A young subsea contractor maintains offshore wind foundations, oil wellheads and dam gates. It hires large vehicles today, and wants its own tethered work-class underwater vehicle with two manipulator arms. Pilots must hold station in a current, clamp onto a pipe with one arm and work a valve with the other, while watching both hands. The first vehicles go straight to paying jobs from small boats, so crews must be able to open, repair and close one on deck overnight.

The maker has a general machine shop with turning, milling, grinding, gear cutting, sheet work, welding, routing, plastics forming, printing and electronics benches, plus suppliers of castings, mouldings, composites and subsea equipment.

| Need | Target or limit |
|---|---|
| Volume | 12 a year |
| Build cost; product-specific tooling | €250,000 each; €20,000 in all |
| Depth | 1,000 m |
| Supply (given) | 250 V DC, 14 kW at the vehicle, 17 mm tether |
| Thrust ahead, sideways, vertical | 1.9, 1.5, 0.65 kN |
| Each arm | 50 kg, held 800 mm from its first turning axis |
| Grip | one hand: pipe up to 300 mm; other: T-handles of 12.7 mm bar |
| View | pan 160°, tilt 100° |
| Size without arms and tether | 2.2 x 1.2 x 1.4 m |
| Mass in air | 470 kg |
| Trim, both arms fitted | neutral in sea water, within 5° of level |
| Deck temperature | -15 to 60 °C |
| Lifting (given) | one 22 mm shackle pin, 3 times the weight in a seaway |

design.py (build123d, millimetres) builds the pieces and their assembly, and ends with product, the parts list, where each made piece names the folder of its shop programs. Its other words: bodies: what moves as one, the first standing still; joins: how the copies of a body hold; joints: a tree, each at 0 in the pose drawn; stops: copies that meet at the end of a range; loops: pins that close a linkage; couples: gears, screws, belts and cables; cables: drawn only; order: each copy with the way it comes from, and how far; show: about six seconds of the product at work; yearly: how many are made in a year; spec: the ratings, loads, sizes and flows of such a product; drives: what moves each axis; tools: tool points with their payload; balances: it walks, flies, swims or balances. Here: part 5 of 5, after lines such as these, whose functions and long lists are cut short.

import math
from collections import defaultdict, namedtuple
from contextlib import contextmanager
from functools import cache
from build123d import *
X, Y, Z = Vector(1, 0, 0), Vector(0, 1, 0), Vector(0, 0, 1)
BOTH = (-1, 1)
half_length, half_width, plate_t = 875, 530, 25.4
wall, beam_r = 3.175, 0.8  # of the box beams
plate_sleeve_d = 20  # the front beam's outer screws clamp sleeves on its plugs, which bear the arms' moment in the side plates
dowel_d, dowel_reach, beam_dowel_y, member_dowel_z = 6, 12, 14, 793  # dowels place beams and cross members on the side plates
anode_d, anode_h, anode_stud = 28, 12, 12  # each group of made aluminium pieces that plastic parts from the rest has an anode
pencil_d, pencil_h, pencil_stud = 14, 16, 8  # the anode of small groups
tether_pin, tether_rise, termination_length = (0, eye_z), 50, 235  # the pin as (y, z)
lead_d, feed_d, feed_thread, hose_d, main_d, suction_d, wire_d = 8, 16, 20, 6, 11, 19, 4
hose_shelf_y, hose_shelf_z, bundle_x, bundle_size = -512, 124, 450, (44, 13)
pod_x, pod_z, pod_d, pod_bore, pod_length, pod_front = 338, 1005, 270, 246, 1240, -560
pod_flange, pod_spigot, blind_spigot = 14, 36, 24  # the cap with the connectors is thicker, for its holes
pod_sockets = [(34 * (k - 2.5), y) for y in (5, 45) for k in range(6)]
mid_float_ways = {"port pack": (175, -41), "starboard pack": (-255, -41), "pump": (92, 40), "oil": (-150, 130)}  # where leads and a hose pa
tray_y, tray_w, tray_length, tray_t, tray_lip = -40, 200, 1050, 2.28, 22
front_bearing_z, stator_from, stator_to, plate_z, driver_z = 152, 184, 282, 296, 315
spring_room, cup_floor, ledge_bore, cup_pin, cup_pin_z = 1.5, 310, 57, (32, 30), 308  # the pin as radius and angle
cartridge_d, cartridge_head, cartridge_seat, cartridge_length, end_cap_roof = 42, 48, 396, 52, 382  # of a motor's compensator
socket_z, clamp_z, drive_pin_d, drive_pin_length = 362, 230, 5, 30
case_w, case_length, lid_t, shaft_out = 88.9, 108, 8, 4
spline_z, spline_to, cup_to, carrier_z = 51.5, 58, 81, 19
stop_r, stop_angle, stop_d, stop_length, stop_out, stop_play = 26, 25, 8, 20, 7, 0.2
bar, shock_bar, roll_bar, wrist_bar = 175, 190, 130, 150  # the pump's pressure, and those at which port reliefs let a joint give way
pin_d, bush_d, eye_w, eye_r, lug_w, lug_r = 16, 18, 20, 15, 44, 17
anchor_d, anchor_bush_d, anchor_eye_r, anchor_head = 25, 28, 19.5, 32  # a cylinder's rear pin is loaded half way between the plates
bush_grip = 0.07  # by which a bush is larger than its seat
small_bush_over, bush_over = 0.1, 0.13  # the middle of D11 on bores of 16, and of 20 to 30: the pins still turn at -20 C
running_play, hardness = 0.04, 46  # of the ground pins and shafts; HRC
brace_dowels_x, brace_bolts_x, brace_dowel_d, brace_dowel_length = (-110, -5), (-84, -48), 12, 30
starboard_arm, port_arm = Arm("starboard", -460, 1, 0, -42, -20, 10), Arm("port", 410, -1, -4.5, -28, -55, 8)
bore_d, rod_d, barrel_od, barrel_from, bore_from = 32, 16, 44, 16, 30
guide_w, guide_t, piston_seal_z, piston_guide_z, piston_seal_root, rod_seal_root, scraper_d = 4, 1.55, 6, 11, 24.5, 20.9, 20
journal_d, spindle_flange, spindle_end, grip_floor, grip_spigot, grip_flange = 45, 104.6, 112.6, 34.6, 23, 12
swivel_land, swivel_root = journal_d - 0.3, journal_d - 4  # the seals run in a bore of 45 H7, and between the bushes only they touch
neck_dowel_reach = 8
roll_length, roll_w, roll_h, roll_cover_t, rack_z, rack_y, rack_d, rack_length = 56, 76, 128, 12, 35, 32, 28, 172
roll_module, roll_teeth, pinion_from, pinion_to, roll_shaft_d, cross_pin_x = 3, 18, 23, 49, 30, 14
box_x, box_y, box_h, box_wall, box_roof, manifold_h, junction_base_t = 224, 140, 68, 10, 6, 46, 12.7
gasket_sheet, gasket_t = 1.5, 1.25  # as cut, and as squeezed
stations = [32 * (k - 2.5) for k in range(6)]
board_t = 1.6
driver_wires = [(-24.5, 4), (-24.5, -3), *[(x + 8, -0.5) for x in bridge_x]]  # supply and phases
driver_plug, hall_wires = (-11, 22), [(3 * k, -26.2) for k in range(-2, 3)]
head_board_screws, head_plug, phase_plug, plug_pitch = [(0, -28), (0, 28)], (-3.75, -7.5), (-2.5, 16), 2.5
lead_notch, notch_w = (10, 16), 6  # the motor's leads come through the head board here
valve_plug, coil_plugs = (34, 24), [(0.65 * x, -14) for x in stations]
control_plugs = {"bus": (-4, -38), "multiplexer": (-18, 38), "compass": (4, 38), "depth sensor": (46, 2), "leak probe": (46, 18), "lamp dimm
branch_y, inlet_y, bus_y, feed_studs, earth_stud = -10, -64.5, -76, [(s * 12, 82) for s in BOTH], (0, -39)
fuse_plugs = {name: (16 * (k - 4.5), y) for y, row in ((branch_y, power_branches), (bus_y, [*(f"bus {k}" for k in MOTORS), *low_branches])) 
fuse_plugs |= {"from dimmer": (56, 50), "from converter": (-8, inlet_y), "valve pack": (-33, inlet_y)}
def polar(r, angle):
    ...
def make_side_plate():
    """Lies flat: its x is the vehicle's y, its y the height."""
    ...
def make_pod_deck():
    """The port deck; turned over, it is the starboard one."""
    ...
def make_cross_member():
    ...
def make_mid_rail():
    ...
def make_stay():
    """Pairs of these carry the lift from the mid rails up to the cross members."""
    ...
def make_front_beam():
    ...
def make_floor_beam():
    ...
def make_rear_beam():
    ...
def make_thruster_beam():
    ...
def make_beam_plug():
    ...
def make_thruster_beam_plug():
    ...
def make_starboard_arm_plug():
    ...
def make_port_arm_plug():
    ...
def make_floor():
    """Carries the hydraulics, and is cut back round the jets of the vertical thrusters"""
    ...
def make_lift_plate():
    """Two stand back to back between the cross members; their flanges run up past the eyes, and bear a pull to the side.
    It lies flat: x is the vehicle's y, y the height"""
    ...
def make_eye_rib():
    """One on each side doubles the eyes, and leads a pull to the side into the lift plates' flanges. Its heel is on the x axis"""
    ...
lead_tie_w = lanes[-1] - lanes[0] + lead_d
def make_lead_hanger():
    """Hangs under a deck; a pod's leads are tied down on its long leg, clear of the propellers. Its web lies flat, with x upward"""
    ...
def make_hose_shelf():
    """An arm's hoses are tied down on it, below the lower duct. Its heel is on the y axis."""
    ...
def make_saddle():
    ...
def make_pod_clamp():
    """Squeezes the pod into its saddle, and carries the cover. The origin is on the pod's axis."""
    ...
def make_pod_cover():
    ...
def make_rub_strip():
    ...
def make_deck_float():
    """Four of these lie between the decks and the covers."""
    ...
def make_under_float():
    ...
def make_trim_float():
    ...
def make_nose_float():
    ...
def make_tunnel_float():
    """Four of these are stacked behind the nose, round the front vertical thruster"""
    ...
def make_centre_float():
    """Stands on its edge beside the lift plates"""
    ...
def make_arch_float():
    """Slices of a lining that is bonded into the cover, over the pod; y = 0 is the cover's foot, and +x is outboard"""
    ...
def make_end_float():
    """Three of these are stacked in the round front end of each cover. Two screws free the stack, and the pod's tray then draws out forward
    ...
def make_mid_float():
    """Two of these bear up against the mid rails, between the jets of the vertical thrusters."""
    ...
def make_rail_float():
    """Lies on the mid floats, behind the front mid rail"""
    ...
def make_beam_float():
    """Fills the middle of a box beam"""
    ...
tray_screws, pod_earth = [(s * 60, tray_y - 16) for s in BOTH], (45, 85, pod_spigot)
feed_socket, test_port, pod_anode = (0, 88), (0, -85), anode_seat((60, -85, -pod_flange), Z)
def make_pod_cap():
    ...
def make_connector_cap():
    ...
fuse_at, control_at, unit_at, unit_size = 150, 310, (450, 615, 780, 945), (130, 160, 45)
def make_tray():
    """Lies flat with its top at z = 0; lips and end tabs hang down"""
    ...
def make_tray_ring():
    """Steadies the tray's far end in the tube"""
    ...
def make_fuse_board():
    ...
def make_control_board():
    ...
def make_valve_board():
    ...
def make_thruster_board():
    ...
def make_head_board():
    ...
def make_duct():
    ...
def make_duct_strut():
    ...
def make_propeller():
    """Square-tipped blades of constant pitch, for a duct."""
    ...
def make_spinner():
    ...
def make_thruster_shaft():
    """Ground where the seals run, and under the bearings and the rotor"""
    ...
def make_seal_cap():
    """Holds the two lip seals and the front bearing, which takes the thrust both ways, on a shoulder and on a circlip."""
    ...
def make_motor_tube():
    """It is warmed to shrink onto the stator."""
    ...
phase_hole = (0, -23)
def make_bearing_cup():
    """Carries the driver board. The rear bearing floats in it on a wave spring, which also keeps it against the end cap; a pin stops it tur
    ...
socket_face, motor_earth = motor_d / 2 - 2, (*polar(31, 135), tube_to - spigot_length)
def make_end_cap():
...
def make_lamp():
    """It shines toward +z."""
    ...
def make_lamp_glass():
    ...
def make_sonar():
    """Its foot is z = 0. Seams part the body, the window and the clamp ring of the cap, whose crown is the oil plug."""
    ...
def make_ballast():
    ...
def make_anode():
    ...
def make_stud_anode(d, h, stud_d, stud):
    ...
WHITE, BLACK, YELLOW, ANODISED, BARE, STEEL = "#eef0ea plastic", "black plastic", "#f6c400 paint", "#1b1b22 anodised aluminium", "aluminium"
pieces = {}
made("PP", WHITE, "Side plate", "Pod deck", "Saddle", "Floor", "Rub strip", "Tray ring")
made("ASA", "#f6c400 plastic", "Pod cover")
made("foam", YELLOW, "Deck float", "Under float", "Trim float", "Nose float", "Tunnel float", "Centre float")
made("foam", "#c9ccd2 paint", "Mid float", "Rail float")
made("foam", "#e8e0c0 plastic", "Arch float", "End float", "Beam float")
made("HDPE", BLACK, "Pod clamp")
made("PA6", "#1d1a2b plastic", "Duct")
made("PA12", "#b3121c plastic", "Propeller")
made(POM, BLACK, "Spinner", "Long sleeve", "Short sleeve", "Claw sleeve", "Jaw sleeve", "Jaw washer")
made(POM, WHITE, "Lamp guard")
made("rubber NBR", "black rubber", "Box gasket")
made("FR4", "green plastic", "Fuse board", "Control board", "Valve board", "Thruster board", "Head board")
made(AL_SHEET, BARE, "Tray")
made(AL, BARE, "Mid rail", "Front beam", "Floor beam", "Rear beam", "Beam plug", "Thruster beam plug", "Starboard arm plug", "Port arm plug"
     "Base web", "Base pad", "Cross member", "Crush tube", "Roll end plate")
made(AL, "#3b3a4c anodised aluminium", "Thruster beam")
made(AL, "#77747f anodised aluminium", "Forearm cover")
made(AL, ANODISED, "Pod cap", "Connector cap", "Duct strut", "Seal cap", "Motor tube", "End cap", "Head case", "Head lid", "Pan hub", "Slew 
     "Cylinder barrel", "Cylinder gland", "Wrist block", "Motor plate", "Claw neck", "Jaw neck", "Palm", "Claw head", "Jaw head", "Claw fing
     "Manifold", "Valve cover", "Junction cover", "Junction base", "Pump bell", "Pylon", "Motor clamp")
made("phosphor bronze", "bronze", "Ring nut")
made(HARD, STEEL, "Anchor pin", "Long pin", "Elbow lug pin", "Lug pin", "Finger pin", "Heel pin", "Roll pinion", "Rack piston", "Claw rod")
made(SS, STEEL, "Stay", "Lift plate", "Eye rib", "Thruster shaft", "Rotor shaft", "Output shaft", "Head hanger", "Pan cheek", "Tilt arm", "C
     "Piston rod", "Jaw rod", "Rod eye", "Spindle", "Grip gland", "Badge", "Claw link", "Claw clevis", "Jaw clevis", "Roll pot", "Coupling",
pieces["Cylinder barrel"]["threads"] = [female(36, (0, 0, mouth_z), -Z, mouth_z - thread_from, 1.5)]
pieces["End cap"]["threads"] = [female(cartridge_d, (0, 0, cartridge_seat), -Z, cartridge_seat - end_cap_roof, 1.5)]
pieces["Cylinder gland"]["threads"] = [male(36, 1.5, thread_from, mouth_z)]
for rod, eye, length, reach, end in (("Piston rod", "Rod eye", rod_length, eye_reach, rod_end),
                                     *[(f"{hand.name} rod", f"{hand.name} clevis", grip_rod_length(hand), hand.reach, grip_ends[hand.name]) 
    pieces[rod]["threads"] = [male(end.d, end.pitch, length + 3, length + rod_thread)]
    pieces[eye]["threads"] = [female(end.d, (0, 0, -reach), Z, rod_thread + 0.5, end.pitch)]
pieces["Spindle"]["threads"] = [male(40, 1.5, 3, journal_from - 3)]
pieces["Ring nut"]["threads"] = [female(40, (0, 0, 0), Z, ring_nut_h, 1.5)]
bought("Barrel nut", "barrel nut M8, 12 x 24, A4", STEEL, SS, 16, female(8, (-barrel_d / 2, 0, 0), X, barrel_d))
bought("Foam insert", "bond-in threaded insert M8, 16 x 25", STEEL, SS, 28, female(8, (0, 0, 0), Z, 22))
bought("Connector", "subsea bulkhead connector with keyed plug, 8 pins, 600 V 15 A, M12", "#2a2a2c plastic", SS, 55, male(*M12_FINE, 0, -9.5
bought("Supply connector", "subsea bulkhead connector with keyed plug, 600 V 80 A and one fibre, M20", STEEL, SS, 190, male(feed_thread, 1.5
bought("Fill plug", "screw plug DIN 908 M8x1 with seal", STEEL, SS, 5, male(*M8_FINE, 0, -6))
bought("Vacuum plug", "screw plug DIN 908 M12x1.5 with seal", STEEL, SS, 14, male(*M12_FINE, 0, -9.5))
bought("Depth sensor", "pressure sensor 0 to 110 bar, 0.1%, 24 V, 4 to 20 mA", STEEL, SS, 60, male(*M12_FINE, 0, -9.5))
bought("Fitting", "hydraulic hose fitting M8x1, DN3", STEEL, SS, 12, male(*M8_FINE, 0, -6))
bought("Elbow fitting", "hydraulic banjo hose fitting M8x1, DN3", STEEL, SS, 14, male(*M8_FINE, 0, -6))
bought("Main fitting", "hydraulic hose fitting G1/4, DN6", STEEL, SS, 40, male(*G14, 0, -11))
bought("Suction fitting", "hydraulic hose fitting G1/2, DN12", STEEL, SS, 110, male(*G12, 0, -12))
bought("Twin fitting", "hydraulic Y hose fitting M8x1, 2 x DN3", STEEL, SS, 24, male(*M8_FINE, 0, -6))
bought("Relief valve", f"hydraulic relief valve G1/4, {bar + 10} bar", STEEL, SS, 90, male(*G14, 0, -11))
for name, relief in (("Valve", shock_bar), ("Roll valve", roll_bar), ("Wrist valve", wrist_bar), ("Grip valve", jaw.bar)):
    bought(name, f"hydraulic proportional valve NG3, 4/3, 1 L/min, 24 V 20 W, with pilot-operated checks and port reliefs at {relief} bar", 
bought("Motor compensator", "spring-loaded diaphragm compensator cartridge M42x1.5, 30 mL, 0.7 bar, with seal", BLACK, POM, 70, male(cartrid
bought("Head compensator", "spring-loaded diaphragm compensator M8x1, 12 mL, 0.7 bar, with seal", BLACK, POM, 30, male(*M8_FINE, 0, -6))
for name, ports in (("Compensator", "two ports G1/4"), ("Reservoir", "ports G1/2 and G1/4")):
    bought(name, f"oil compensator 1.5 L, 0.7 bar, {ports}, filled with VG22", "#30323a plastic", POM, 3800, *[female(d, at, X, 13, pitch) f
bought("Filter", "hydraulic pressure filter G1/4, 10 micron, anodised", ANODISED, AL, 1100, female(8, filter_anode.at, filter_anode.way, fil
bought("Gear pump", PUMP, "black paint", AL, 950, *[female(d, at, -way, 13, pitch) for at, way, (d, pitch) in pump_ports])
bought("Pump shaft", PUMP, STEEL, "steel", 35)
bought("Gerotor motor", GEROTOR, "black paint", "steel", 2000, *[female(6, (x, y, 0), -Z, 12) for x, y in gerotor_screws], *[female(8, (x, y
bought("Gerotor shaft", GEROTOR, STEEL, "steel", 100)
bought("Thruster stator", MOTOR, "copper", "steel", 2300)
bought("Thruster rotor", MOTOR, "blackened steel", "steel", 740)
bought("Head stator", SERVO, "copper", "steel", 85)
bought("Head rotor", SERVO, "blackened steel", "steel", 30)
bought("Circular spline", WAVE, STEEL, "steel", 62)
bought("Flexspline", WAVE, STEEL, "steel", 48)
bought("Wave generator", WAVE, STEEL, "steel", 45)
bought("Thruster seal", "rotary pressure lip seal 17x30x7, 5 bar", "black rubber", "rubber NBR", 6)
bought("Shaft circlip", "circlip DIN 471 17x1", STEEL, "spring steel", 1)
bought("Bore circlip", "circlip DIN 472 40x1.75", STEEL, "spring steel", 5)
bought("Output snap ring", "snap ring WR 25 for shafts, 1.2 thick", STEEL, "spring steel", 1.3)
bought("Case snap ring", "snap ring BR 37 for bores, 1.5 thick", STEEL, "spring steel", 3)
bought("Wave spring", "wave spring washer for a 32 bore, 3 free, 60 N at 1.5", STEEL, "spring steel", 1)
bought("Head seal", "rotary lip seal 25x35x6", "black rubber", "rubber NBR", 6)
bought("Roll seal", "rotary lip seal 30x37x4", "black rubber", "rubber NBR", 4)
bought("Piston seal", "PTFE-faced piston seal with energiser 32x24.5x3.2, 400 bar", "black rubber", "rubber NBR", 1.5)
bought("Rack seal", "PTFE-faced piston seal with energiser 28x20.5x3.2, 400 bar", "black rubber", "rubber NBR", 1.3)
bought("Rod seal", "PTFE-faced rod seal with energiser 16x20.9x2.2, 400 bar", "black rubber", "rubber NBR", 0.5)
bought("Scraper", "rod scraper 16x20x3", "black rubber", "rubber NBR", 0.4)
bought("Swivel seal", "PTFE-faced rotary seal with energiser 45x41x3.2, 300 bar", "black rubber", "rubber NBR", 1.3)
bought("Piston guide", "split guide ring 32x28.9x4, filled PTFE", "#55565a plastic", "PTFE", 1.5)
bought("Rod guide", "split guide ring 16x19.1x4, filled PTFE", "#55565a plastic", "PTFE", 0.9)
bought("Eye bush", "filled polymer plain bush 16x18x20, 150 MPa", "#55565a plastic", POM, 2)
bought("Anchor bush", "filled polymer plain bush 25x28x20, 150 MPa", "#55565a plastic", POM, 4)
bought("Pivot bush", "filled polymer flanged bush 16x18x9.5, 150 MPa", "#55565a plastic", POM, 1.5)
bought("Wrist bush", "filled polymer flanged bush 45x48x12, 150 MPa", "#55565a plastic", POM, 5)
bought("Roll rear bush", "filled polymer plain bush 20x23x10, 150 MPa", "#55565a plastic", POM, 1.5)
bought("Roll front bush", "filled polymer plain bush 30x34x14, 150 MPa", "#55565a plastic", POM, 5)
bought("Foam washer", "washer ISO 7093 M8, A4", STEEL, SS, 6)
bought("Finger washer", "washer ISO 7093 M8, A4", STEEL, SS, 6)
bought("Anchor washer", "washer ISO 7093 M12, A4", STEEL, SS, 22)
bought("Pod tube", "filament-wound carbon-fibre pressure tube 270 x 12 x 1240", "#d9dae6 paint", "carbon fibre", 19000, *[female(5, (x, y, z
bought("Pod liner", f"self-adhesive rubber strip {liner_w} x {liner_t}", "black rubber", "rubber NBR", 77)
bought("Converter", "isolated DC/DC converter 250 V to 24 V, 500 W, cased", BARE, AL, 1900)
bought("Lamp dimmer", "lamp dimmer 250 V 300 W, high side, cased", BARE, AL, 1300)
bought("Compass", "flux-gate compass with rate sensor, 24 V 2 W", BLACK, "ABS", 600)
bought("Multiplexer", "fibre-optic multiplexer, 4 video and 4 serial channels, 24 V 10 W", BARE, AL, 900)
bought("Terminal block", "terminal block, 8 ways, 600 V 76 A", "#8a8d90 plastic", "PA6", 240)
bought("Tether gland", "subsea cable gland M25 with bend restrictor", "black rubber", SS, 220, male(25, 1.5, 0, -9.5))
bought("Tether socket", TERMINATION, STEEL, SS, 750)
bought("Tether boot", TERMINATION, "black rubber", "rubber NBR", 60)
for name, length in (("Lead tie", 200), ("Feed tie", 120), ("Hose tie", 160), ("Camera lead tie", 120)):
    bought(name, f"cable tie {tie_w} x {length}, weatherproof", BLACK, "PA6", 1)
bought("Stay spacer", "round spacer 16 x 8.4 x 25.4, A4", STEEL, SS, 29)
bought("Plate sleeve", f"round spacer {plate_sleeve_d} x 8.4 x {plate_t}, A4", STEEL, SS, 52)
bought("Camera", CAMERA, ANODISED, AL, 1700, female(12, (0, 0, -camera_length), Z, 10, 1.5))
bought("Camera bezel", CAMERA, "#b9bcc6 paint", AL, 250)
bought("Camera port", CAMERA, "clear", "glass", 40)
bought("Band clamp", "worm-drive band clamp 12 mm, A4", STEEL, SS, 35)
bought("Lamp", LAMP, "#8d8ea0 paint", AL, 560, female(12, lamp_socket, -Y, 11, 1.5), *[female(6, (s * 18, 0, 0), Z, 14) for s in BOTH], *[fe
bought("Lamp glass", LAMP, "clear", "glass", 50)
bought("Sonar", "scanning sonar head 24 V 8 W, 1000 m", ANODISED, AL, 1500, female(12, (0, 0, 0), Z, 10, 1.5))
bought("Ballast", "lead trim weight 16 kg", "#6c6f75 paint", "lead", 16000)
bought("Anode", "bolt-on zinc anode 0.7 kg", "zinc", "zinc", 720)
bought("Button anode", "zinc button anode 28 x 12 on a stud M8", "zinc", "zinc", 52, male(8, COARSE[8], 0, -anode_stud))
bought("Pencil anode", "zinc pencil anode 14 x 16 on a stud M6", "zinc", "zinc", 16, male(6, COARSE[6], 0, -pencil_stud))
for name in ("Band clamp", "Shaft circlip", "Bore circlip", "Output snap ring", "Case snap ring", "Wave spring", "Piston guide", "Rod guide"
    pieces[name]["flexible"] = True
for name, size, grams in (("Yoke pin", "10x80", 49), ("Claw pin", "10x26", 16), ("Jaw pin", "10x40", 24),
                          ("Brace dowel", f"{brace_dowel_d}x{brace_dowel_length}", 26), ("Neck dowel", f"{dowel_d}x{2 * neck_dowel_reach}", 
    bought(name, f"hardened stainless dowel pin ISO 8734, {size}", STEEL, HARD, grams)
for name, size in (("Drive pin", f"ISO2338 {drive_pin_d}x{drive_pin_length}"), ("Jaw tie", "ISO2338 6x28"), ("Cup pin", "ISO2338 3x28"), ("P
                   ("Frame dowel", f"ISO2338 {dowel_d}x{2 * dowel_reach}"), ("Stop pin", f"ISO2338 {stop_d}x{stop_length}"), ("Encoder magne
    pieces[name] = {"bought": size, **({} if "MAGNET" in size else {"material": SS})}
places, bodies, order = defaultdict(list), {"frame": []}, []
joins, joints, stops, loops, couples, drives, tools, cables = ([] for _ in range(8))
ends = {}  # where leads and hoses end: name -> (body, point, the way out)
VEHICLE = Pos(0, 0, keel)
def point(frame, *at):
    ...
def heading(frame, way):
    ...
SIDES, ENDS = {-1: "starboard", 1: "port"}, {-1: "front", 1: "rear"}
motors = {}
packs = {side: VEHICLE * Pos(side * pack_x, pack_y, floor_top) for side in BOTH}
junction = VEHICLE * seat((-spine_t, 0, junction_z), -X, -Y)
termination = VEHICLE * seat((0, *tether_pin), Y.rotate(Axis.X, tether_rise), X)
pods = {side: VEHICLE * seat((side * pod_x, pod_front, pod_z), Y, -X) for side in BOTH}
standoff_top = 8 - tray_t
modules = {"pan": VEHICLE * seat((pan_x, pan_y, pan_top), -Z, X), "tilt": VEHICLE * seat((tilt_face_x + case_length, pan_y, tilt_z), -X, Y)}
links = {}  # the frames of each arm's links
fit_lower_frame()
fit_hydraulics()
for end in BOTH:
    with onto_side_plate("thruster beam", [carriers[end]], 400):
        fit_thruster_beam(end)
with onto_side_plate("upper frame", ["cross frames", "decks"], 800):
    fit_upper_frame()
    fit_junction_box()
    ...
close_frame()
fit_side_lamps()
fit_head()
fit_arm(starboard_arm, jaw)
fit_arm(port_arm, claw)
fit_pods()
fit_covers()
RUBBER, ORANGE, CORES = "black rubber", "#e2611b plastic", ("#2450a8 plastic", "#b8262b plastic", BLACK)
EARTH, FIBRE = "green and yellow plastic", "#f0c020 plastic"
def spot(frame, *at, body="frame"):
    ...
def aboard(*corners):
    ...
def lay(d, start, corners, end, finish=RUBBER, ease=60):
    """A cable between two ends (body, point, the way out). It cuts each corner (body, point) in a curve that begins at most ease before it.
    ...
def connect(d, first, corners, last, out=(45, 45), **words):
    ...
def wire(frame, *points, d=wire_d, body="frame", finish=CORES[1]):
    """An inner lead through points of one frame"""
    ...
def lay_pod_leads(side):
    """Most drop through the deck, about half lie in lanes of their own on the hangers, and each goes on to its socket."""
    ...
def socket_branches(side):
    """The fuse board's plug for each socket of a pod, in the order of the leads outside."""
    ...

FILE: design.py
def lay_inner_leads():
    past, under = cartridge_d / 2 + 2.5, cartridge_seat - cartridge_length - 6  # round the compensator
    for at in motors.values():
        for k, (x, y) in enumerate([driver_plug, *driver_wires[:2]]):
            v = 2.5 * (1 - k)
            wire(at, (socket_face - 9.5, v, socket_z), (past, v, socket_z), (past, v, under), (x, y, under), (x, y, driver_z + board_t), d=2, finish=CORES[k])
        for k, (x, y) in enumerate(driver_wires[2:]):
            u, v = phase_hole[0] + 2 * (k - 1), phase_hole[1] + 1
            wire(at, (x, y, driver_z - 0.5), (u, v, driver_z - 2), (u, v - 2, stator_to + 11), d=1.6, finish=CORES[k])
        x, y, z = motor_earth
        wire(at, (socket_face - 9.5, 0, socket_z - 2.5), (past + 2, 0, socket_z - 2.5), (past + 2, 0, under - 3), (0.4 * x, 0.4 * y, z - 3.5), (x, y, z - 3.5), d=1.6, finish=EARTH)
        wire(at, (*hall_wires[2], driver_z), (0, phase_hole[1] - 2.5, stator_to + 11), d=2)
    for (name, at), body in zip(modules.items(), ("frame", "pan")):
        for k in range(2):
            wire(at, (2 - 4 * k, 0, 9.5 - lid_t), (-head_plug[0] - k * plug_pitch, head_plug[1], carrier_z - board_t), d=2, body=body, finish=CORES[k + 1])
        for k in range(3):
            x, y, u, v, z = -phase_plug[0] - k * plug_pitch, phase_plug[1], 1.5 * (k - 1) - lead_notch[0], lead_notch[1], 5 + 1.5 * k
            wire(at, (x, y, carrier_z - board_t), (x, y, z), (u, v, z), (u, v, 24), d=1.2, body=body, finish=CORES[k])
    for pack in packs.values():
        top, face = pack * Pos(0, 0, manifold_h + gasket_t), boss_z - board_t
        x, y, z = valve_cover_socket
        for k in range(2):
            u, v = valve_plug[0] + 4 * k, -valve_plug[1]
            wire(top, (x + 4 * k - 2, y - 9.5, z), (x + 4 * k - 2, 35, z), (u, v + 12, z - 4), (u, v, face), d=2.5, finish=CORES[k + 1])
        for station, (x, y) in zip(stations, coil_plugs):
            for s in BOTH:  # a twin lead to each coil
                wire(top, (x + s * plug_pitch, -y, face), (station, s * 46, 29.5 - gasket_t), d=2)
    for side, pod in pods.items():
        top, fuse_z, control_z = tray_y + standoff_top + board_t, pod_spigot + fuse_at, pod_spigot + control_at
        plugs = {name: (-x, control_z + y) for name, (x, y) in control_plugs.items()}
        inside, clear, modem = 9.5 - pod_flange, pod_spigot, (tray_y + 40, pod_spigot + unit_at[2])
        branch = {name: (-x, fuse_z + y) for name, (x, y) in fuse_plugs.items()}
        for (x, y), name in zip(pod_sockets, socket_branches(side)):
            if name:
                x, (u, z) = -side * x, branch[name]
                wire(pod, (x, y, inside), (x, y, clear), (x, y, clear + 20), (u, y, z), (u, top, z))
                if "motor" in name:
                    u, z = branch[name.replace("motor", "bus")]
                    wire(pod, (x, y - 3.5, inside), (x, y - 3.5, clear), (x, y - 3.5, clear + 15), (u, y - 10, z), (u, top, z), d=2.5, finish=CORES[0])
                if name in ("camera", "sonar"):  # video, and the sonar's data
                    wire(pod, (x, y + 3.5, inside), (x, y + 3.5, 70), (x, 80, 150), (x, 80, modem[1]), (x, *modem), d=2.5, finish=BLACK)
        x, y = feed_socket
        for s, (u, v), finish in zip(BOTH, feed_studs, CORES[1:]):
            wire(pod, (x - 3 * s, y - 1, inside), (x - 3 * s, y - 1, 70), (-u, y - 20, fuse_z + v), (-u, top, fuse_z + v), d=5.5, finish=finish)
        wire(pod, (x + 2, y + 4, inside), (x + 2, y + 4, 80), (*pod_earth[:2], 80), Vector(pod_earth) + Z * 4, d=3.5, finish=EARTH)
        wire(pod, (x - 2, y + 4, inside), (x - 2, y + 4, modem[1]), (x - 2, *modem), d=2, finish=FIBRE)
        x, z = -earth_stud[0], fuse_z + earth_stud[1]
        wire(pod, Vector(pod_earth) + Z * 4, (pod_earth[0], pod_earth[1] - 12, 75), (x, 65, z), (x, top, z), d=3.5, finish=EARTH)
        (u, v), (x, z) = branch["control board"], plugs["bus"]
        wire(pod, (u, top, v), (u, 30, v), (x, 30, z), (x, top, z))
        for (x, z), y, at, h in (
            (branch["converter"], 58, unit_at[0] - 30, 55), (branch["from converter"], 66, unit_at[0] + 30, 55),
            (branch["dimmer"], 58, unit_at[1] - 30, 45), (branch["from dimmer"], 58, unit_at[1] + 30, 45), (plugs["lamp dimmer"], 45, unit_at[1], 45),
            (plugs["multiplexer"], 50, unit_at[2] - 30, 40), *[(plugs["compass"], 60, unit_at[3], 35)] * (side < 0),
        ):
            wire(pod, (x, top, z), (x, y, z), (x, y, pod_spigot + at), (x, tray_y + h, pod_spigot + at))
        x, z = plugs["leak probe"]  # a twin lead whose bare ends lie on the tube's floor
        wire(pod, (x, top, z), (x, 0, z), (-108, 0, z), *[(*polar(pod_bore / 2 - 2, angle), z) for angle in range(200, 271, 10)], d=2)
        if side < 0:
            x, z = plugs["depth sensor"]
            wire(pod, (*test_port, inside), (*test_port, 80), (-90, -72, 180), (-108, -60, 230), (-108, 0, z), (x, 0, z), (x, top, z), d=3)
    top = junction * Pos(0, 0, junction_base_t + gasket_t)
    x, y, z = tether_gland
    wire(top, (x, y - 9.5, z), (x, 40, z), (56, 15, 18), d=6)
    wire(top, (x + 5, y - 9.5, z), (x + 5, junction_earth[1] + 6, z), (*junction_earth[:2], 4 - gasket_t), d=3, finish=EARTH)
    for x, y, z in junction_sockets:
        for s in BOTH:
            wire(top, (x + 3.5 * s, y + 9.5, z), (x + 3.5 * s, -40, z), (0.85 * x + 3.5 * s, -15, 18), d=6, finish=CORES[1 + (s > 0)])


def lay_mains():
    """Pump, filter, valve packs and reservoir make a ring; the compensator keeps the oil in the boxes and the pump's bell just above the sea's pressure.
    The pump sucks through DN12 at 0.7 m/s, which takes 0.2 of the reservoir's 0.7 bar with VG22 at 4 C."""
    connect(main_d, "pump out", aboard((120, -66, 252)), "filter in", (47, 60))
    connect(main_d, "filter out", [], "port P port end", (110, 95))
    for line in "PT":
        lay(main_d, ends[f"port {line} starboard end"], [], ends[f"starboard {line} port end"])
    connect(main_d, "starboard P starboard end", aboard((-455, -240, 235), (-415, -140, 235)), "starboard T starboard end", (60, 55))
    connect(main_d, "port T port end", aboard((400, -120, 215), (440, 70, 215)), "reservoir 2", (45, 75))
    connect(suction_d, "reservoir 1", aboard((445, 70, 298), (230, 85, 295), (40, 190, 265), (-160, 190, 252)), "pump in", (86, 85), ease=86)
    connect(hose_d, "compensator 1", aboard((-420, -50, 172)), "starboard pack oil 1", (60, 50), finish=ORANGE)
    connect(hose_d, "starboard pack oil 2", aboard((-120, -85, 205), (120, -85, 205), (170, -62, 225)), "port pack oil", (30, 50), finish=ORANGE)
    connect(hose_d, "compensator 2", aboard((-430, 300, 260), (-245, 230, 290)), "bell oil 1", (77, 35), finish=ORANGE)
    connect(hose_d, "bell oil 2", aboard(*[(*mid_float_ways["oil"], z) for z in (252, 520)]), "junction oil", (27, 150), finish=ORANGE)


def lay_arm_hoses(arm, side):
    """One bundle arches from its shelf onto the upper arm; its loop is the slack for slew, roll and lift."""
    name, frames = arm.name, links[arm.name]
    upper_arm, forearm = f"{name} upper arm", f"{name} forearm"
    level = hose_shelf_z + bundle_size[1] - hose_d / 2

    def upper(*corners):
        return [spot(frames[upper_arm], *at, body=upper_arm) for at in corners]

    def fore(*corners):
        return [spot(frames[forearm], *at, body=forearm) for at in corners]

    def rise(x, z):
        return aboard(*[(side * bundle_x + x, hose_shelf_y + y, level + z) for y in (35, -35)], (side * bundle_x + x, -620, 245 + z))

    def arch(x, z):
        return rise(x, z) + aboard((arm.x + 10 * arm.inboard + x, -830, 345 + z))

    for s, line in zip(BOTH, "AB"):
        for function, (y, z), corners, out in (
            ("elbow", (4, 0), upper((20, 4 * s, 104)) + upper((75, 13, 96), (135, 13, 88)) * (s > 0), 30),
            ("wrist", (11, 0), upper((20, 14 * s, 108), (120, 24 * s, 112), (250, 20 * s, 185)), 90),
            ("grip", (4, -7), upper((-5, 14 * s, 97), (45, 27 * s, 80), (50, 27 * s, 24), (238, 27 * s, 30), (268, 27 * s, -38)) + fore((52, 27 * s, -38), (88, 22 * s, 18)), 30),
            ("lift", (11, -7), upper((-5, 24 * s, 97), (38, 35 * s, 80), (42, 35 * s, 24), (197 if s < 0 else 85, 35 * s, 24)), 19),
        ):
            connect(hose_d, f"{name} {function} valve {line}", arch(y * s, z) + corners, f"{name} {function} {line}", (60, out), ease=110)
        inboard = arm.x + arm.inboard * (92 + 4 * s)
        connect(hose_d, f"{name} slew valve {line}", aboard((inboard, -560, 125)) + aboard((inboard, -720, 125)) * (s > 0), f"{name} slew {line}", (60, 35))
        if arm is starboard_arm:
            for k, (t, pot) in enumerate(SIDES.items()):
                loop = rise(19 * t, -7 * (s < 0)) + aboard((side * bundle_x + 30 * t, -850, 310 + 7 * (s > 0)))
                connect(hose_d, f"{name} roll valve {line} {k + 1}", loop, f"{name} roll {line} {pot}", (60, 65), ease=110)


def lay_tether():
    """It ends in the socket on the lift plates; only its slack tail goes on to the gland."""
    ends["tail"] = ("frame", point(termination, tail_mouth), heading(termination, tail_way))
    connect(tether_d, "tail", [], "tether", (30, 135), finish=FIBRE)
    boot = ("frame", point(termination, 0, 0, termination_length), heading(termination, Z))
    lay(tether_d, boot, [], ("frame", point(VEHICLE, 0, 220, 1420), -Y.rotate(Axis.X, 40)), FIBRE)


lay_tether()
lay_inner_leads()
lay_mains()
for side, arm in zip(BOTH, (starboard_arm, port_arm)):
    lay_pod_leads(side)
    lay_arm_hoses(arm, side)

if __name__ == "__main__":
    assembly = Compound(children=[
        *[at * make_side_plate() for at in places["Side plate"]],  # Side plate
        *[at * make_front_beam() for at in places["Front beam"]],  # Front beam
        *[at * make_beam_float() for at in places["Beam float"]],  # Beam float
        *[at * make_starboard_arm_plug() for at in places["Starboard arm plug"]],  # Starboard arm plug
        *[at * make_port_arm_plug() for at in places["Port arm plug"]],  # Port arm plug
        *[at * make_floor_beam() for at in places["Floor beam"]],  # Floor beam
        *[at * make_beam_plug() for at in places["Beam plug"]],  # Beam plug
        *[at * make_screw("button", 8, 16) for at in places["Button screw M8x16"]],  # Button screw M8x16
        *[at * make_rear_beam() for at in places["Rear beam"]],  # Rear beam
        *[at * make_ballast() for at in places["Ballast"]],  # Ballast
        *[at * make_nut(8) for at in places["Lock nut M8"]],  # Lock nut M8

        *[at * make_anode() for at in places["Anode"]],  # Anode
        *[at * make_screw("cap", 8, 35) for at in places["Cap screw M8x35"]],  # Cap screw M8x35
        *[at * make_floor() for at in places["Floor"]],  # Floor
        *[at * make_pylon() for at in places["Pylon"]],  # Pylon
        *[at * make_seal_cap() for at in places["Seal cap"]],  # Seal cap
        *[at * make_thruster_shaft() for at in places["Thruster shaft"]],  # Thruster shaft
        *[at * make_thruster_rotor() for at in places["Thruster rotor"]],  # Thruster rotor
        *[at * make_bearing(6203, outer=False) for at in places["Bearing 6203 inner"]],  # Bearing 6203 inner
        *[at * make_bearing(6203, outer=True) for at in places["Bearing 6203 outer"]],  # Bearing 6203 outer
        *[at * make_bearing(6002, outer=False, floating=True) for at in places["Bearing 6002 inner"]],  # Bearing 6002 inner
        *[at * make_bearing(6002, outer=True, floating=True) for at in places["Bearing 6002 outer"]],  # Bearing 6002 outer
        *[at * make_ring(16.95, 30.1, 7) for at in places["Thruster seal"]],  # Thruster seal
        *[at * make_motor_tube() for at in places["Motor tube"]],  # Motor tube
        *[at * make_thruster_stator() for at in places["Thruster stator"]],  # Thruster stator
        *[at * make_bearing_cup() for at in places["Bearing cup"]],  # Bearing cup
        *[at * make_thruster_board() for at in places["Thruster board"]],  # Thruster board
        *[at * make_screw("cap", 3, 8) for at in places["Cap screw M3x8"]],  # Cap screw M3x8
        *[at * make_end_cap() for at in places["End cap"]],  # End cap
        *[at * make_screw("countersunk", 4, 12) for at in places["Countersunk screw M4x12"]],  # Countersunk screw M4x12
        *[at * make_connector() for at in places["Connector"]],  # Connector
        *[at * make_fill_plug() for at in places["Fill plug"]],  # Fill plug
        *[at * make_motor_compensator() for at in places["Motor compensator"]],  # Motor compensator
        *[at * make_rod(drive_pin_d, 0, drive_pin_length) for at in places["Drive pin"]],  # Drive pin
        *[at * make_gear_pump() for at in places["Gear pump"]],  # Gear pump
        *[at * make_pump_shaft() for at in places["Pump shaft"]],  # Pump shaft
        *[at * make_pump_bell() for at in places["Pump bell"]],  # Pump bell
        *[at * make_screw("cap", 6, 25) for at in places["Cap screw M6x25"]],  # Cap screw M6x25
        *[at * make_coupling() for at in places["Coupling"]],  # Coupling
        *[at * make_rod(5, -10, 0) for at in places["Set screw"]],  # Set screw
        *[at * make_main_fitting() for at in places["Main fitting"]],  # Main fitting
        *[at * make_screw("countersunk", 5, 25) for at in places["Countersunk screw M5x25"]],  # Countersunk screw M5x25
        *[at * make_motor_clamp() for at in places["Motor clamp"]],  # Motor clamp
        *[at * make_screw("cap", 8, 80) for at in places["Cap screw M8x80"]],  # Cap screw M8x80
        *[at * make_manifold() for at in places["Manifold"]],  # Manifold
        *[at * make_valve() for at in places["Valve"]],  # Valve
        *[at * make_valve() for at in places["Grip valve"]],  # Grip valve
        *[at * make_box_gasket() for at in places["Box gasket"]],  # Box gasket
        *[at * make_valve_cover() for at in places["Valve cover"]],  # Valve cover
        *[at * make_valve_board() for at in places["Valve board"]],  # Valve board
        *[at * make_twin_fitting() for at in places["Twin fitting"]],  # Twin fitting
        *[at * make_screw("cap", 5, 80) for at in places["Cap screw M5x80"]],  # Cap screw M5x80
        *[at * make_fitting() for at in places["Fitting"]],  # Fitting
        *[at * make_relief_valve() for at in places["Relief valve"]],  # Relief valve
        *[at * make_vessel(vessels["Compensator"]) for at in places["Compensator"]],  # Compensator
        *[at * make_screw("cap", 8, 25) for at in places["Cap screw M8x25"]],  # Cap screw M8x25
        *[at * make_filter() for at in places["Filter"]],  # Filter
        *[at * make_thruster_beam() for at in places["Thruster beam"]],  # Thruster beam
        *[at * make_thruster_beam_plug() for at in places["Thruster beam plug"]],  # Thruster beam plug
        *[at * make_lamp() for at in places["Lamp"]],  # Lamp
        *[at * make_lamp_glass() for at in places["Lamp glass"]],  # Lamp glass
        *[at * make_lamp_guard() for at in places["Lamp guard"]],  # Lamp guard
        *[at * make_screw("cap", 3, 16) for at in places["Cap screw M3x16"]],  # Cap screw M3x16
        *[at * make_screw("cap", 6, 16) for at in places["Cap screw M6x16"]],  # Cap screw M6x16
        *[at * make_propeller() for at in places["Propeller"]],  # Propeller
        *[at * make_spinner() for at in places["Spinner"]],  # Spinner
        *[at * make_screw("cap", 5, 20) for at in places["Cap screw M5x20"]],  # Cap screw M5x20
        *[at * make_duct_strut() for at in places["Duct strut"]],  # Duct strut
        *[at * make_duct() for at in places["Duct"]],  # Duct
        *[at * make_screw("cap", 5, 100) for at in places["Cap screw M5x100"]],  # Cap screw M5x100
        *[at * make_lift_plate() for at in places["Lift plate"]],  # Lift plate
        *[at * make_cross_member() for at in places["Cross member"]],  # Cross member
        *[at * make_barrel_nut() for at in places["Barrel nut"]],  # Barrel nut
        *[at * make_screw("button", 8, 45) for at in places["Button screw M8x45"]],  # Button screw M8x45
        *[at * make_mid_rail() for at in places["Mid rail"]],  # Mid rail
        *[at * make_stay() for at in places["Stay"]],  # Stay
        *[at * make_pod_deck() for at in places["Pod deck"]],  # Pod deck
        *[at * make_saddle() for at in places["Saddle"]],  # Saddle
        *[at * make_screw("cap", 8, 110) for at in places["Cap screw M8x110"]],  # Cap screw M8x110
        *[at * make_junction_base() for at in places["Junction base"]],  # Junction base
        *[at * make_terminal_block() for at in places["Terminal block"]],  # Terminal block
        *[at * make_screw("cap", 4, 10) for at in places["Cap screw M4x10"]],  # Cap screw M4x10
        *[at * make_screw("cap", 4, 8) for at in places["Cap screw M4x8"]],  # Cap screw M4x8
        *[at * make_junction_cover() for at in places["Junction cover"]],  # Junction cover
        *[at * make_tether_gland() for at in places["Tether gland"]],  # Tether gland
        *[at * make_supply_connector() for at in places["Supply connector"]],  # Supply connector
        *[at * make_screw("cap", 8, 60) for at in places["Cap screw M8x60"]],  # Cap screw M8x60
        *[at * make_head_hanger() for at in places["Head hanger"]],  # Head hanger
        *[at * make_pan_cheek() for at in places["Pan cheek"]],  # Pan cheek
        *[at * make_screw("button", 6, 16) for at in places["Button screw M6x16"]],  # Button screw M6x16
        *[at * make_nut(6) for at in places["Lock nut M6"]],  # Lock nut M6
        *[at * make_nose_float() for at in places["Nose float"]],  # Nose float
        *[at * make_foam_insert() for at in places["Foam insert"]],  # Foam insert
        *[at * make_tunnel_float() for at in places["Tunnel float"]],  # Tunnel float
        *[at * make_sonar() for at in places["Sonar"]],  # Sonar
        *[at * make_screw("button", 8, 20) for at in places["Button screw M8x20"]],  # Button screw M8x20
        *[at * make_screw("button", 8, 50) for at in places["Button screw M8x50"]],  # Button screw M8x50
        *[at * make_centre_float() for at in places["Centre float"]],  # Centre float
        *[at * make_under_float() for at in places["Under float"]],  # Under float
        *[at * make_ring(8.4, 24, 2) for at in places["Foam washer"]],  # Foam washer
        *[at * make_screw("button", 8, 55) for at in places["Button screw M8x55"]],  # Button screw M8x55
        *[at * make_screw("button", 8, 60) for at in places["Button screw M8x60"]],  # Button screw M8x60
        *[at * make_screw("button", 8, 40) for at in places["Button screw M8x40"]],  # Button screw M8x40
        *[at * make_lamp_bracket() for at in places["Lamp bracket"]],  # Lamp bracket
        *[at * make_screw("button", 6, 40) for at in places["Button screw M6x40"]],  # Button screw M6x40
        *[at * make_head_case() for at in places["Head case"]],  # Head case
        *[at * make_output_shaft() for at in places["Output shaft"]],  # Output shaft
        *[at * make_bearing(6805, outer=False) for at in places["Bearing 6805 inner"]],  # Bearing 6805 inner
        *[at * make_bearing(6805, outer=True) for at in places["Bearing 6805 outer"]],  # Bearing 6805 outer
        *[at * make_ring(output_ring.bore, output_ring.d, output_ring.t) for at in places["Output snap ring"]],  # Output snap ring
        *[at * make_ring(case_ring.bore, case_ring.d, case_ring.t) for at in places["Case snap ring"]],  # Case snap ring
        *[at * make_flexspline() for at in places["Flexspline"]],  # Flexspline
        *[at * make_screw("cap", 4, 12) for at in places["Cap screw M4x12"]],  # Cap screw M4x12
        *[at * make_ring(24.95, 35.1, 6) for at in places["Head seal"]],  # Head seal
        *[at * make_circular_spline() for at in places["Circular spline"]],  # Circular spline
        *[at * make_motor_carrier() for at in places["Motor carrier"]],  # Motor carrier
        *[at * make_bearing(688, outer=False) for at in places["Bearing 688 inner"]],  # Bearing 688 inner
        *[at * make_bearing(688, outer=True) for at in places["Bearing 688 outer"]],  # Bearing 688 outer
        *[at * make_head_stator() for at in places["Head stator"]],  # Head stator
        *[at * make_rotor_shaft() for at in places["Rotor shaft"]],  # Rotor shaft
        *[at * make_head_rotor() for at in places["Head rotor"]],  # Head rotor
        *[at * make_rod(6, 0, 3) for at in places["Encoder magnet"]],  # Encoder magnet
        *[at * make_wave_generator() for at in places["Wave generator"]],  # Wave generator
        *[at * make_screw("cap", 3, 40) for at in places["Cap screw M3x40"]],  # Cap screw M3x40
        *[at * make_head_board() for at in places["Head board"]],  # Head board
        *[at * make_o_ring(74, 2) for at in places["O-ring 74x2"]],  # O-ring 74x2
        *[at * make_head_lid() for at in places["Head lid"]],  # Head lid
        *[at * make_screw("cap", 4, 16) for at in places["Cap screw M4x16"]],  # Cap screw M4x16
        *[at * make_head_compensator() for at in places["Head compensator"]],  # Head compensator
        *[at * make_pan_hub() for at in places["Pan hub"]],  # Pan hub
        *[at * make_screw("cap", 4, 20) for at in places["Cap screw M4x20"]],  # Cap screw M4x20
        *[at * make_tilt_arm() for at in places["Tilt arm"]],  # Tilt arm
        *[at * make_screw("button", 6, 12) for at in places["Button screw M6x12"]],  # Button screw M6x12
        *[at * make_camera_plate() for at in places["Camera plate"]],  # Camera plate
        *[at * make_camera() for at in places["Camera"]],  # Camera
        *[at * make_camera_bezel() for at in places["Camera bezel"]],  # Camera bezel
        *[at * make_camera_port() for at in places["Camera port"]],  # Camera port
        *[at * make_camera_cradle() for at in places["Camera cradle"]],  # Camera cradle
        *[at * make_band_clamp() for at in places["Band clamp"]],  # Band clamp
        *[at * make_screw("button", 5, 10) for at in places["Button screw M5x10"]],  # Button screw M5x10
        *[at * make_screw("button", 4, 12) for at in places["Button screw M4x12"]],  # Button screw M4x12
        *[at * make_shoulder_yoke() for at in places["Shoulder yoke"]],  # Shoulder yoke
        *[at * make_flanged_bush(pin_d + small_bush_over, bush_d + bush_grip, 9.5, 24, 1) for at in places["Pivot bush"]],  # Pivot bush
        *[at * make_roll_housing() for at in places["Roll housing"]],  # Roll housing
        *[at * make_ring(20 + bush_over, 23 + bush_grip, roll_rear_bush) for at in places["Roll rear bush"]],  # Roll rear bush
        *[at * make_rack_piston() for at in places["Rack piston"]],  # Rack piston
        *[at * make_roll_pinion() for at in places["Roll pinion"]],  # Roll pinion
        *[at * make_roll_cover() for at in places["Roll cover"]],  # Roll cover
        *[at * make_ring(roll_shaft_d + bush_over, 34 + bush_grip, roll_front_bush) for at in places["Roll front bush"]],  # Roll front bush
        *[at * make_roll_pot() for at in places["Roll pot"]],  # Roll pot
        *[at * make_roll_end_plate() for at in places["Roll end plate"]],  # Roll end plate
        *[at * make_elbow_fitting() for at in places["Elbow fitting"]],  # Elbow fitting
        *[at * make_rod(10, 0, 80) for at in places["Yoke pin"]],  # Yoke pin
        *[at * make_slew_block() for at in places["Slew block"]],  # Slew block
        *[at * make_cylinder_barrel() for at in places["Cylinder barrel"]],  # Cylinder barrel
        *[at * make_ring(pin_d + small_bush_over, bush_d + bush_grip, eye_w) for at in places["Eye bush"]],  # Eye bush
        *[at * make_piston_rod() for at in places["Piston rod"]],  # Piston rod
        *[at * make_o_ring(28, 2.5) for at in places["O-ring 28x2.5"]],  # O-ring 28x2.5
        *[at * make_cylinder_gland() for at in places["Cylinder gland"]],  # Cylinder gland
        *[at * make_o_ring(33.5, 2.5) for at in places["O-ring 33.5x2.5"]],  # O-ring 33.5x2.5
        *[at * make_rod_eye() for at in places["Rod eye"]],  # Rod eye
        *[at * make_lug_pin() for at in places["Lug pin"]],  # Lug pin
        *[at * make_nut(12) for at in places["Lock nut M12"]],  # Lock nut M12
        *[at * make_long_sleeve() for at in places["Long sleeve"]],  # Long sleeve
        *[at * make_base_plate() for at in places["Base plate"]],  # Base plate
        *[at * make_long_pin() for at in places["Long pin"]],  # Long pin
        *[at * make_post() for at in places["Post"]],  # Post
        *[at * make_upper_plate() for at in places["Upper plate"]],  # Upper plate
        *[at * make_wrist_block() for at in places["Wrist block"]],  # Wrist block
        *[at * make_flanged_bush(45.03, 48 + bush_grip, wrist_bush, 53, 1.5) for at in places["Wrist bush"]],  # Wrist bush
        *[at * make_spindle() for at in places["Spindle"]],  # Spindle
        *[at * make_jaw_rod() for at in places["Jaw rod"]],  # Jaw rod
        *[at * make_grip_gland() for at in places["Grip gland"]],  # Grip gland
        *[at * make_screw("cap", 5, 14) for at in places["Cap screw M5x14"]],  # Cap screw M5x14
        *[at * make_ring_nut() for at in places["Ring nut"]],  # Ring nut
        *[at * make_gerotor_motor() for at in places["Gerotor motor"]],  # Gerotor motor
        *[at * make_gerotor_shaft() for at in places["Gerotor shaft"]],  # Gerotor shaft
        *[at * make_motor_plate() for at in places["Motor plate"]],  # Motor plate
        *[at * make_screw("countersunk", 6, 20) for at in places["Countersunk screw M6x20"]],  # Countersunk screw M6x20
        *[at * make_jaw_neck() for at in places["Jaw neck"]],  # Jaw neck
        *[at * make_palm() for at in places["Palm"]],  # Palm
        *[at * make_screw("cap", 5, 55) for at in places["Cap screw M5x55"]],  # Cap screw M5x55
        *[at * make_jaw_clevis() for at in places["Jaw clevis"]],  # Jaw clevis
        *[at * make_jaw_finger() for at in places["Jaw finger"]],  # Jaw finger
        *[at * make_rod(6, 0, 28) for at in places["Jaw tie"]],  # Jaw tie
        *[at * make_jaw_washer() for at in places["Jaw washer"]],  # Jaw washer
        *[at * make_jaw_sleeve() for at in places["Jaw sleeve"]],  # Jaw sleeve
        *[at * make_rod(10, 0, 40) for at in places["Jaw pin"]],  # Jaw pin
        *[at * make_jaw_head() for at in places["Jaw head"]],  # Jaw head
        *[at * make_badge() for at in places["Badge"]],  # Badge
        *[at * make_screw("button", 5, 16) for at in places["Button screw M5x16"]],  # Button screw M5x16
        *[at * make_finger_pin() for at in places["Finger pin"]],  # Finger pin
        *[at * make_forearm_plate() for at in places["Forearm plate"]],  # Forearm plate
        *[at * make_forearm_cover() for at in places["Forearm cover"]],  # Forearm cover
        *[at * make_screw("button", 4, 10) for at in places["Button screw M4x10"]],  # Button screw M4x10
        *[at * make_short_sleeve() for at in places["Short sleeve"]],  # Short sleeve
        *[at * make_elbow_lug_pin() for at in places["Elbow lug pin"]],  # Elbow lug pin
        *[at * make_screw("cap", 10, 120) for at in places["Cap screw M10x120"]],  # Cap screw M10x120
        *[at * make_nut(10) for at in places["Lock nut M10"]],  # Lock nut M10
        *[at * make_base_pad() for at in places["Base pad"]],  # Base pad
        *[at * make_screw("cap", 10, 140) for at in places["Cap screw M10x140"]],  # Cap screw M10x140
        *[at * make_claw_rod() for at in places["Claw rod"]],  # Claw rod
        *[at * make_claw_neck() for at in places["Claw neck"]],  # Claw neck
        *[at * make_screw("cap", 5, 110) for at in places["Cap screw M5x110"]],  # Cap screw M5x110
        *[at * make_claw_clevis() for at in places["Claw clevis"]],  # Claw clevis
        *[at * make_claw_finger() for at in places["Claw finger"]],  # Claw finger
        *[at * make_finger_tie() for at in places["Finger tie"]],  # Finger tie
        *[at * make_heel_pin() for at in places["Heel pin"]],  # Heel pin
        *[at * make_claw_sleeve() for at in places["Claw sleeve"]],  # Claw sleeve
        *[at * make_claw_link() for at in places["Claw link"]],  # Claw link
        *[at * make_rod(10, 0, 26) for at in places["Claw pin"]],  # Claw pin
        *[at * make_claw_head() for at in places["Claw head"]],  # Claw head
        *[at * make_deck_float() for at in places["Deck float"]],  # Deck float
        *[at * make_trim_float() for at in places["Trim float"]],  # Trim float
        *[at * make_end_float() for at in places["End float"]],  # End float
        *[at * make_pod_tube() for at in places["Pod tube"]],  # Pod tube
        *[at * make_pod_cap() for at in places["Pod cap"]],  # Pod cap
        *[at * make_o_ring(242, 2.5) for at in places["O-ring 242x2.5"]],  # O-ring 242x2.5
        *[at * make_tray() for at in places["Tray"]],  # Tray
        *[at * make_ring(3, 4.2, 8) for at in places["Standoff"]],  # Standoff
        *[at * make_fuse_board() for at in places["Fuse board"]],  # Fuse board
        *[at * make_control_board() for at in places["Control board"]],  # Control board
        *[at * make_unit(55) for at in places["Converter"]],  # Converter
        *[at * make_screw("button", 5, 12) for at in places["Button screw M5x12"]],  # Button screw M5x12
        *[at * make_nut(5) for at in places["Lock nut M5"]],  # Lock nut M5
        *[at * make_unit(45) for at in places["Lamp dimmer"]],  # Lamp dimmer
        *[at * make_unit(35) for at in places["Compass"]],  # Compass
        *[at * make_tray_ring() for at in places["Tray ring"]],  # Tray ring
        *[at * make_connector_cap() for at in places["Connector cap"]],  # Connector cap
        *[at * make_screw("cap", 6, 12) for at in places["Cap screw M6x12"]],  # Cap screw M6x12
        *[at * make_depth_sensor() for at in places["Depth sensor"]],  # Depth sensor
        *[at * make_screw("cap", 5, 25) for at in places["Cap screw M5x25"]],  # Cap screw M5x25
        *[at * make_pod_clamp() for at in places["Pod clamp"]],  # Pod clamp
        *[at * make_screw("cap", 6, 80) for at in places["Cap screw M6x80"]],  # Cap screw M6x80
        *[at * make_unit(40) for at in places["Multiplexer"]],  # Multiplexer
        *[at * make_vacuum_plug() for at in places["Vacuum plug"]],  # Vacuum plug
        *[at * make_pod_cover() for at in places["Pod cover"]],  # Pod cover
        *[at * make_arch_float() for at in places["Arch float"]],  # Arch float
        *[at * make_rub_strip() for at in places["Rub strip"]],  # Rub strip
        *[at * make_screw("button", 8, 30) for at in places["Button screw M8x30"]],  # Button screw M8x30
        *[at * make_screw("button", 8, 35) for at in places["Button screw M8x35"]],  # Button screw M8x35
        *[at * make_ring(16.2, 20.8, 1) for at in places["Shaft circlip"]],  # Shaft circlip
        *[at * make_ring(34.7, 42.5, 1.75) for at in places["Bore circlip"]],  # Bore circlip
        *[at * make_ring(26.5, 31.6, spring_room) for at in places["Wave spring"]],  # Wave spring
        *[at * make_rod(3, 0, 28) for at in places["Cup pin"]],  # Cup pin
        *[at * make_o_ring(76, 2.5) for at in places["O-ring 76x2.5"]],  # O-ring 76x2.5
        *[at * make_screw("cap", 8, 50) for at in places["Cap screw M8x50"]],  # Cap screw M8x50
        *[at * make_crush_tube() for at in places["Crush tube"]],  # Crush tube
        *[at * make_rod(dowel_d, 0, 16) for at in places["Pylon dowel"]],  # Pylon dowel
        *[at * make_stud_anode(anode_d, anode_h, 8, anode_stud) for at in places["Button anode"]],  # Button anode
        *[at * make_rod(stop_d, 0, stop_length) for at in places["Stop pin"]],  # Stop pin
        *[at * make_valve() for at in places["Roll valve"]],  # Roll valve
        *[at * make_base_web() for at in places["Base web"]],  # Base web
        *[at * make_anchor_pin() for at in places["Anchor pin"]],  # Anchor pin
        *[at * make_ring(anchor_d + bush_over, anchor_bush_d + bush_grip, eye_w) for at in places["Anchor bush"]],  # Anchor bush
        *[at * make_ring(*WASHERS["Pin washer"]) for at in places["Pin washer"]],  # Pin washer
        *[at * make_ring(*WASHERS["Anchor washer"]) for at in places["Anchor washer"]],  # Anchor washer
        *[at * make_ring(*WASHERS["Finger washer"]) for at in places["Finger washer"]],  # Finger washer
        *[at * make_groove_ring(piston_seal_root - 0.4, bore_d + 0.4, 2.4) for at in places["Piston seal"]],  # Piston seal
        *[at * make_groove_ring(rod_d - 0.3, rod_seal_root + 0.3, 1.6) for at in places["Rod seal"]],  # Rod seal
        *[at * make_groove_ring(rod_d - 0.3, scraper_d + 0.2, 2.2) for at in places["Scraper"]],  # Scraper
        *[at * make_groove_ring(swivel_root - 0.3, journal_d + 0.3, 2.3) for at in places["Swivel seal"]],  # Swivel seal

        *[at * make_groove_ring(bore_d - 2 * guide_t, bore_d - 0.04, guide_w - 0.1) for at in places["Piston guide"]],  # Piston guide
        *[at * make_groove_ring(rod_d + 0.02, rod_d + 2 * guide_t, guide_w - 0.1) for at in places["Rod guide"]],  # Rod guide
        *[at * make_groove_ring(rack_seal_root - 0.4, rack_d + 0.4, 2.4) for at in places["Rack seal"]],  # Rack seal
        *[at * make_ring(roll_shaft_d - running_play, 37.1, roll_seal) for at in places["Roll seal"]],  # Roll seal
        *[at * make_o_ring(66, 2) for at in places["O-ring 66x2"]],  # O-ring 66x2
        *[at * make_o_ring(31.5, 1.5) for at in places["O-ring 31.5x1.5"]],  # O-ring 31.5x1.5
        *[at * make_screw("cap", 8, 130) for at in places["Cap screw M8x130"]],  # Cap screw M8x130
        *[at * make_lead_hanger() for at in places["Lead hanger"]],  # Lead hanger
        *[at * make_hose_shelf() for at in places["Hose shelf"]],  # Hose shelf
        *[at * make_tie(lead_tie_w, lead_d) for at in places["Lead tie"]],  # Lead tie
        *[at * make_tie(feed_d, feed_d) for at in places["Feed tie"]],  # Feed tie
        *[at * make_tie(*bundle_size) for at in places["Hose tie"]],  # Hose tie
        *[at * make_tie(lead_d, lead_d, wall) for at in places["Camera lead tie"]],  # Camera lead tie
        *[at * make_rod(dowel_d, 0, 2 * dowel_reach) for at in places["Frame dowel"]],  # Frame dowel
        *[at * make_ring(8.4, 16, plate_t) for at in places["Stay spacer"]],  # Stay spacer
        *[at * make_ring(8.4, plate_sleeve_d, plate_t) for at in places["Plate sleeve"]],  # Plate sleeve
        *[at * make_tether_socket() for at in places["Tether socket"]],  # Tether socket
        *[at * make_tether_boot() for at in places["Tether boot"]],  # Tether boot
        *[at * make_screw("cap", 12, 55) for at in places["Cap screw M12x55"]],  # Cap screw M12x55
        *[at * make_screw("cap", 8, 100) for at in places["Cap screw M8x100"]],  # Cap screw M8x100
        *[at * make_screw("button", 6, 20) for at in places["Button screw M6x20"]],  # Button screw M6x20
        *[at * make_screw("cap", 8, 65) for at in places["Cap screw M8x65"]],  # Cap screw M8x65
        *[at * make_mid_float() for at in places["Mid float"]],  # Mid float
        *[at * make_screw("cap", 8, 150) for at in places["Cap screw M8x150"]],  # Cap screw M8x150
        *[at * make_eye_rib() for at in places["Eye rib"]],  # Eye rib
        *[at * make_upper_brace() for at in places["Upper brace"]],  # Upper brace
        *[at * make_rod(brace_dowel_d, 0, brace_dowel_length) for at in places["Brace dowel"]],  # Brace dowel
        *[at * make_valve() for at in places["Wrist valve"]],  # Wrist valve
        *[at * make_rod(dowel_d, 0, 2 * neck_dowel_reach) for at in places["Neck dowel"]],  # Neck dowel
        *[at * make_stud_anode(pencil_d, pencil_h, 6, pencil_stud) for at in places["Pencil anode"]],  # Pencil anode
        *[at * make_vessel(vessels["Reservoir"]) for at in places["Reservoir"]],  # Reservoir
        *[at * make_suction_fitting() for at in places["Suction fitting"]],  # Suction fitting
        *[at * make_o_ring(22, 2) for at in places["O-ring 22x2"]],  # O-ring 22x2
        *[at * make_o_ring(48, 2) for at in places["O-ring 48x2"]],  # O-ring 48x2
        *[at * make_rail_float() for at in places["Rail float"]],  # Rail float
        *[at * make_pod_liner() for at in places["Pod liner"]],  # Pod liner
    ])


def arm_pose(name, slew, lift, elbow, wrist, grip):
    """What the pilot's valves set: the travel of the four cylinders, and the turn of the wrist."""
    return {f"{name} slew rod": slew, f"{name} lift rod": lift, f"{name} elbow rod": elbow, f"{name} wrist": wrist, f"{name} grip": grip}


def running(turns):
    return {name: 360 * turns for name in motors}


show = [
    {"move": {**running(8), "pan": -20, "tilt": 20, "starboard roll": 0, **arm_pose("port", -12, 38, -41, 90, 2), **arm_pose("starboard", -12, 40, -20, 90, 12)}, "seconds": 2.5},
    {"move": {**running(12), "pan": 25, "tilt": 35, "starboard roll": 45, **arm_pose("port", -12, 38, -41, 90, -25), **arm_pose("starboard", -12, 40, -20, 180, -23)}, "seconds": 1.5},
    {"move": {**running(17), "pan": 0, "tilt": -15, "starboard roll": 0, **arm_pose("port", 12, 45, -8, 0, -25), **arm_pose("starboard", 8, 44, 21, 360, -23)}, "seconds": 2},
]

product = {
    "name": "Work-class ROV with two manipulator arms",
    "yearly": 12,
    "pieces": pieces,
    "bodies": bodies,
    "joins": joins,
    "joints": joints,
    "stops": stops,
    "loops": loops,
    "couples": couples,
    "drives": drives,
    "tools": tools,
    "cables": cables,
    "order": order,
    "show": show,
    "balances": True,
    # The 250 V are direct current, from an isolated supply
    "spec": {"grams": 470000, "volts": 250, "watts": 14000, "ip": 68, "depth_m": 1000, "loads": [{"in": "Cylinder barrel-1", "bar": shock_bar}, {"in": "Roll pot-1", "bar": bar}, {"in": "Spindle-2", "bar": shock_bar}]},
}
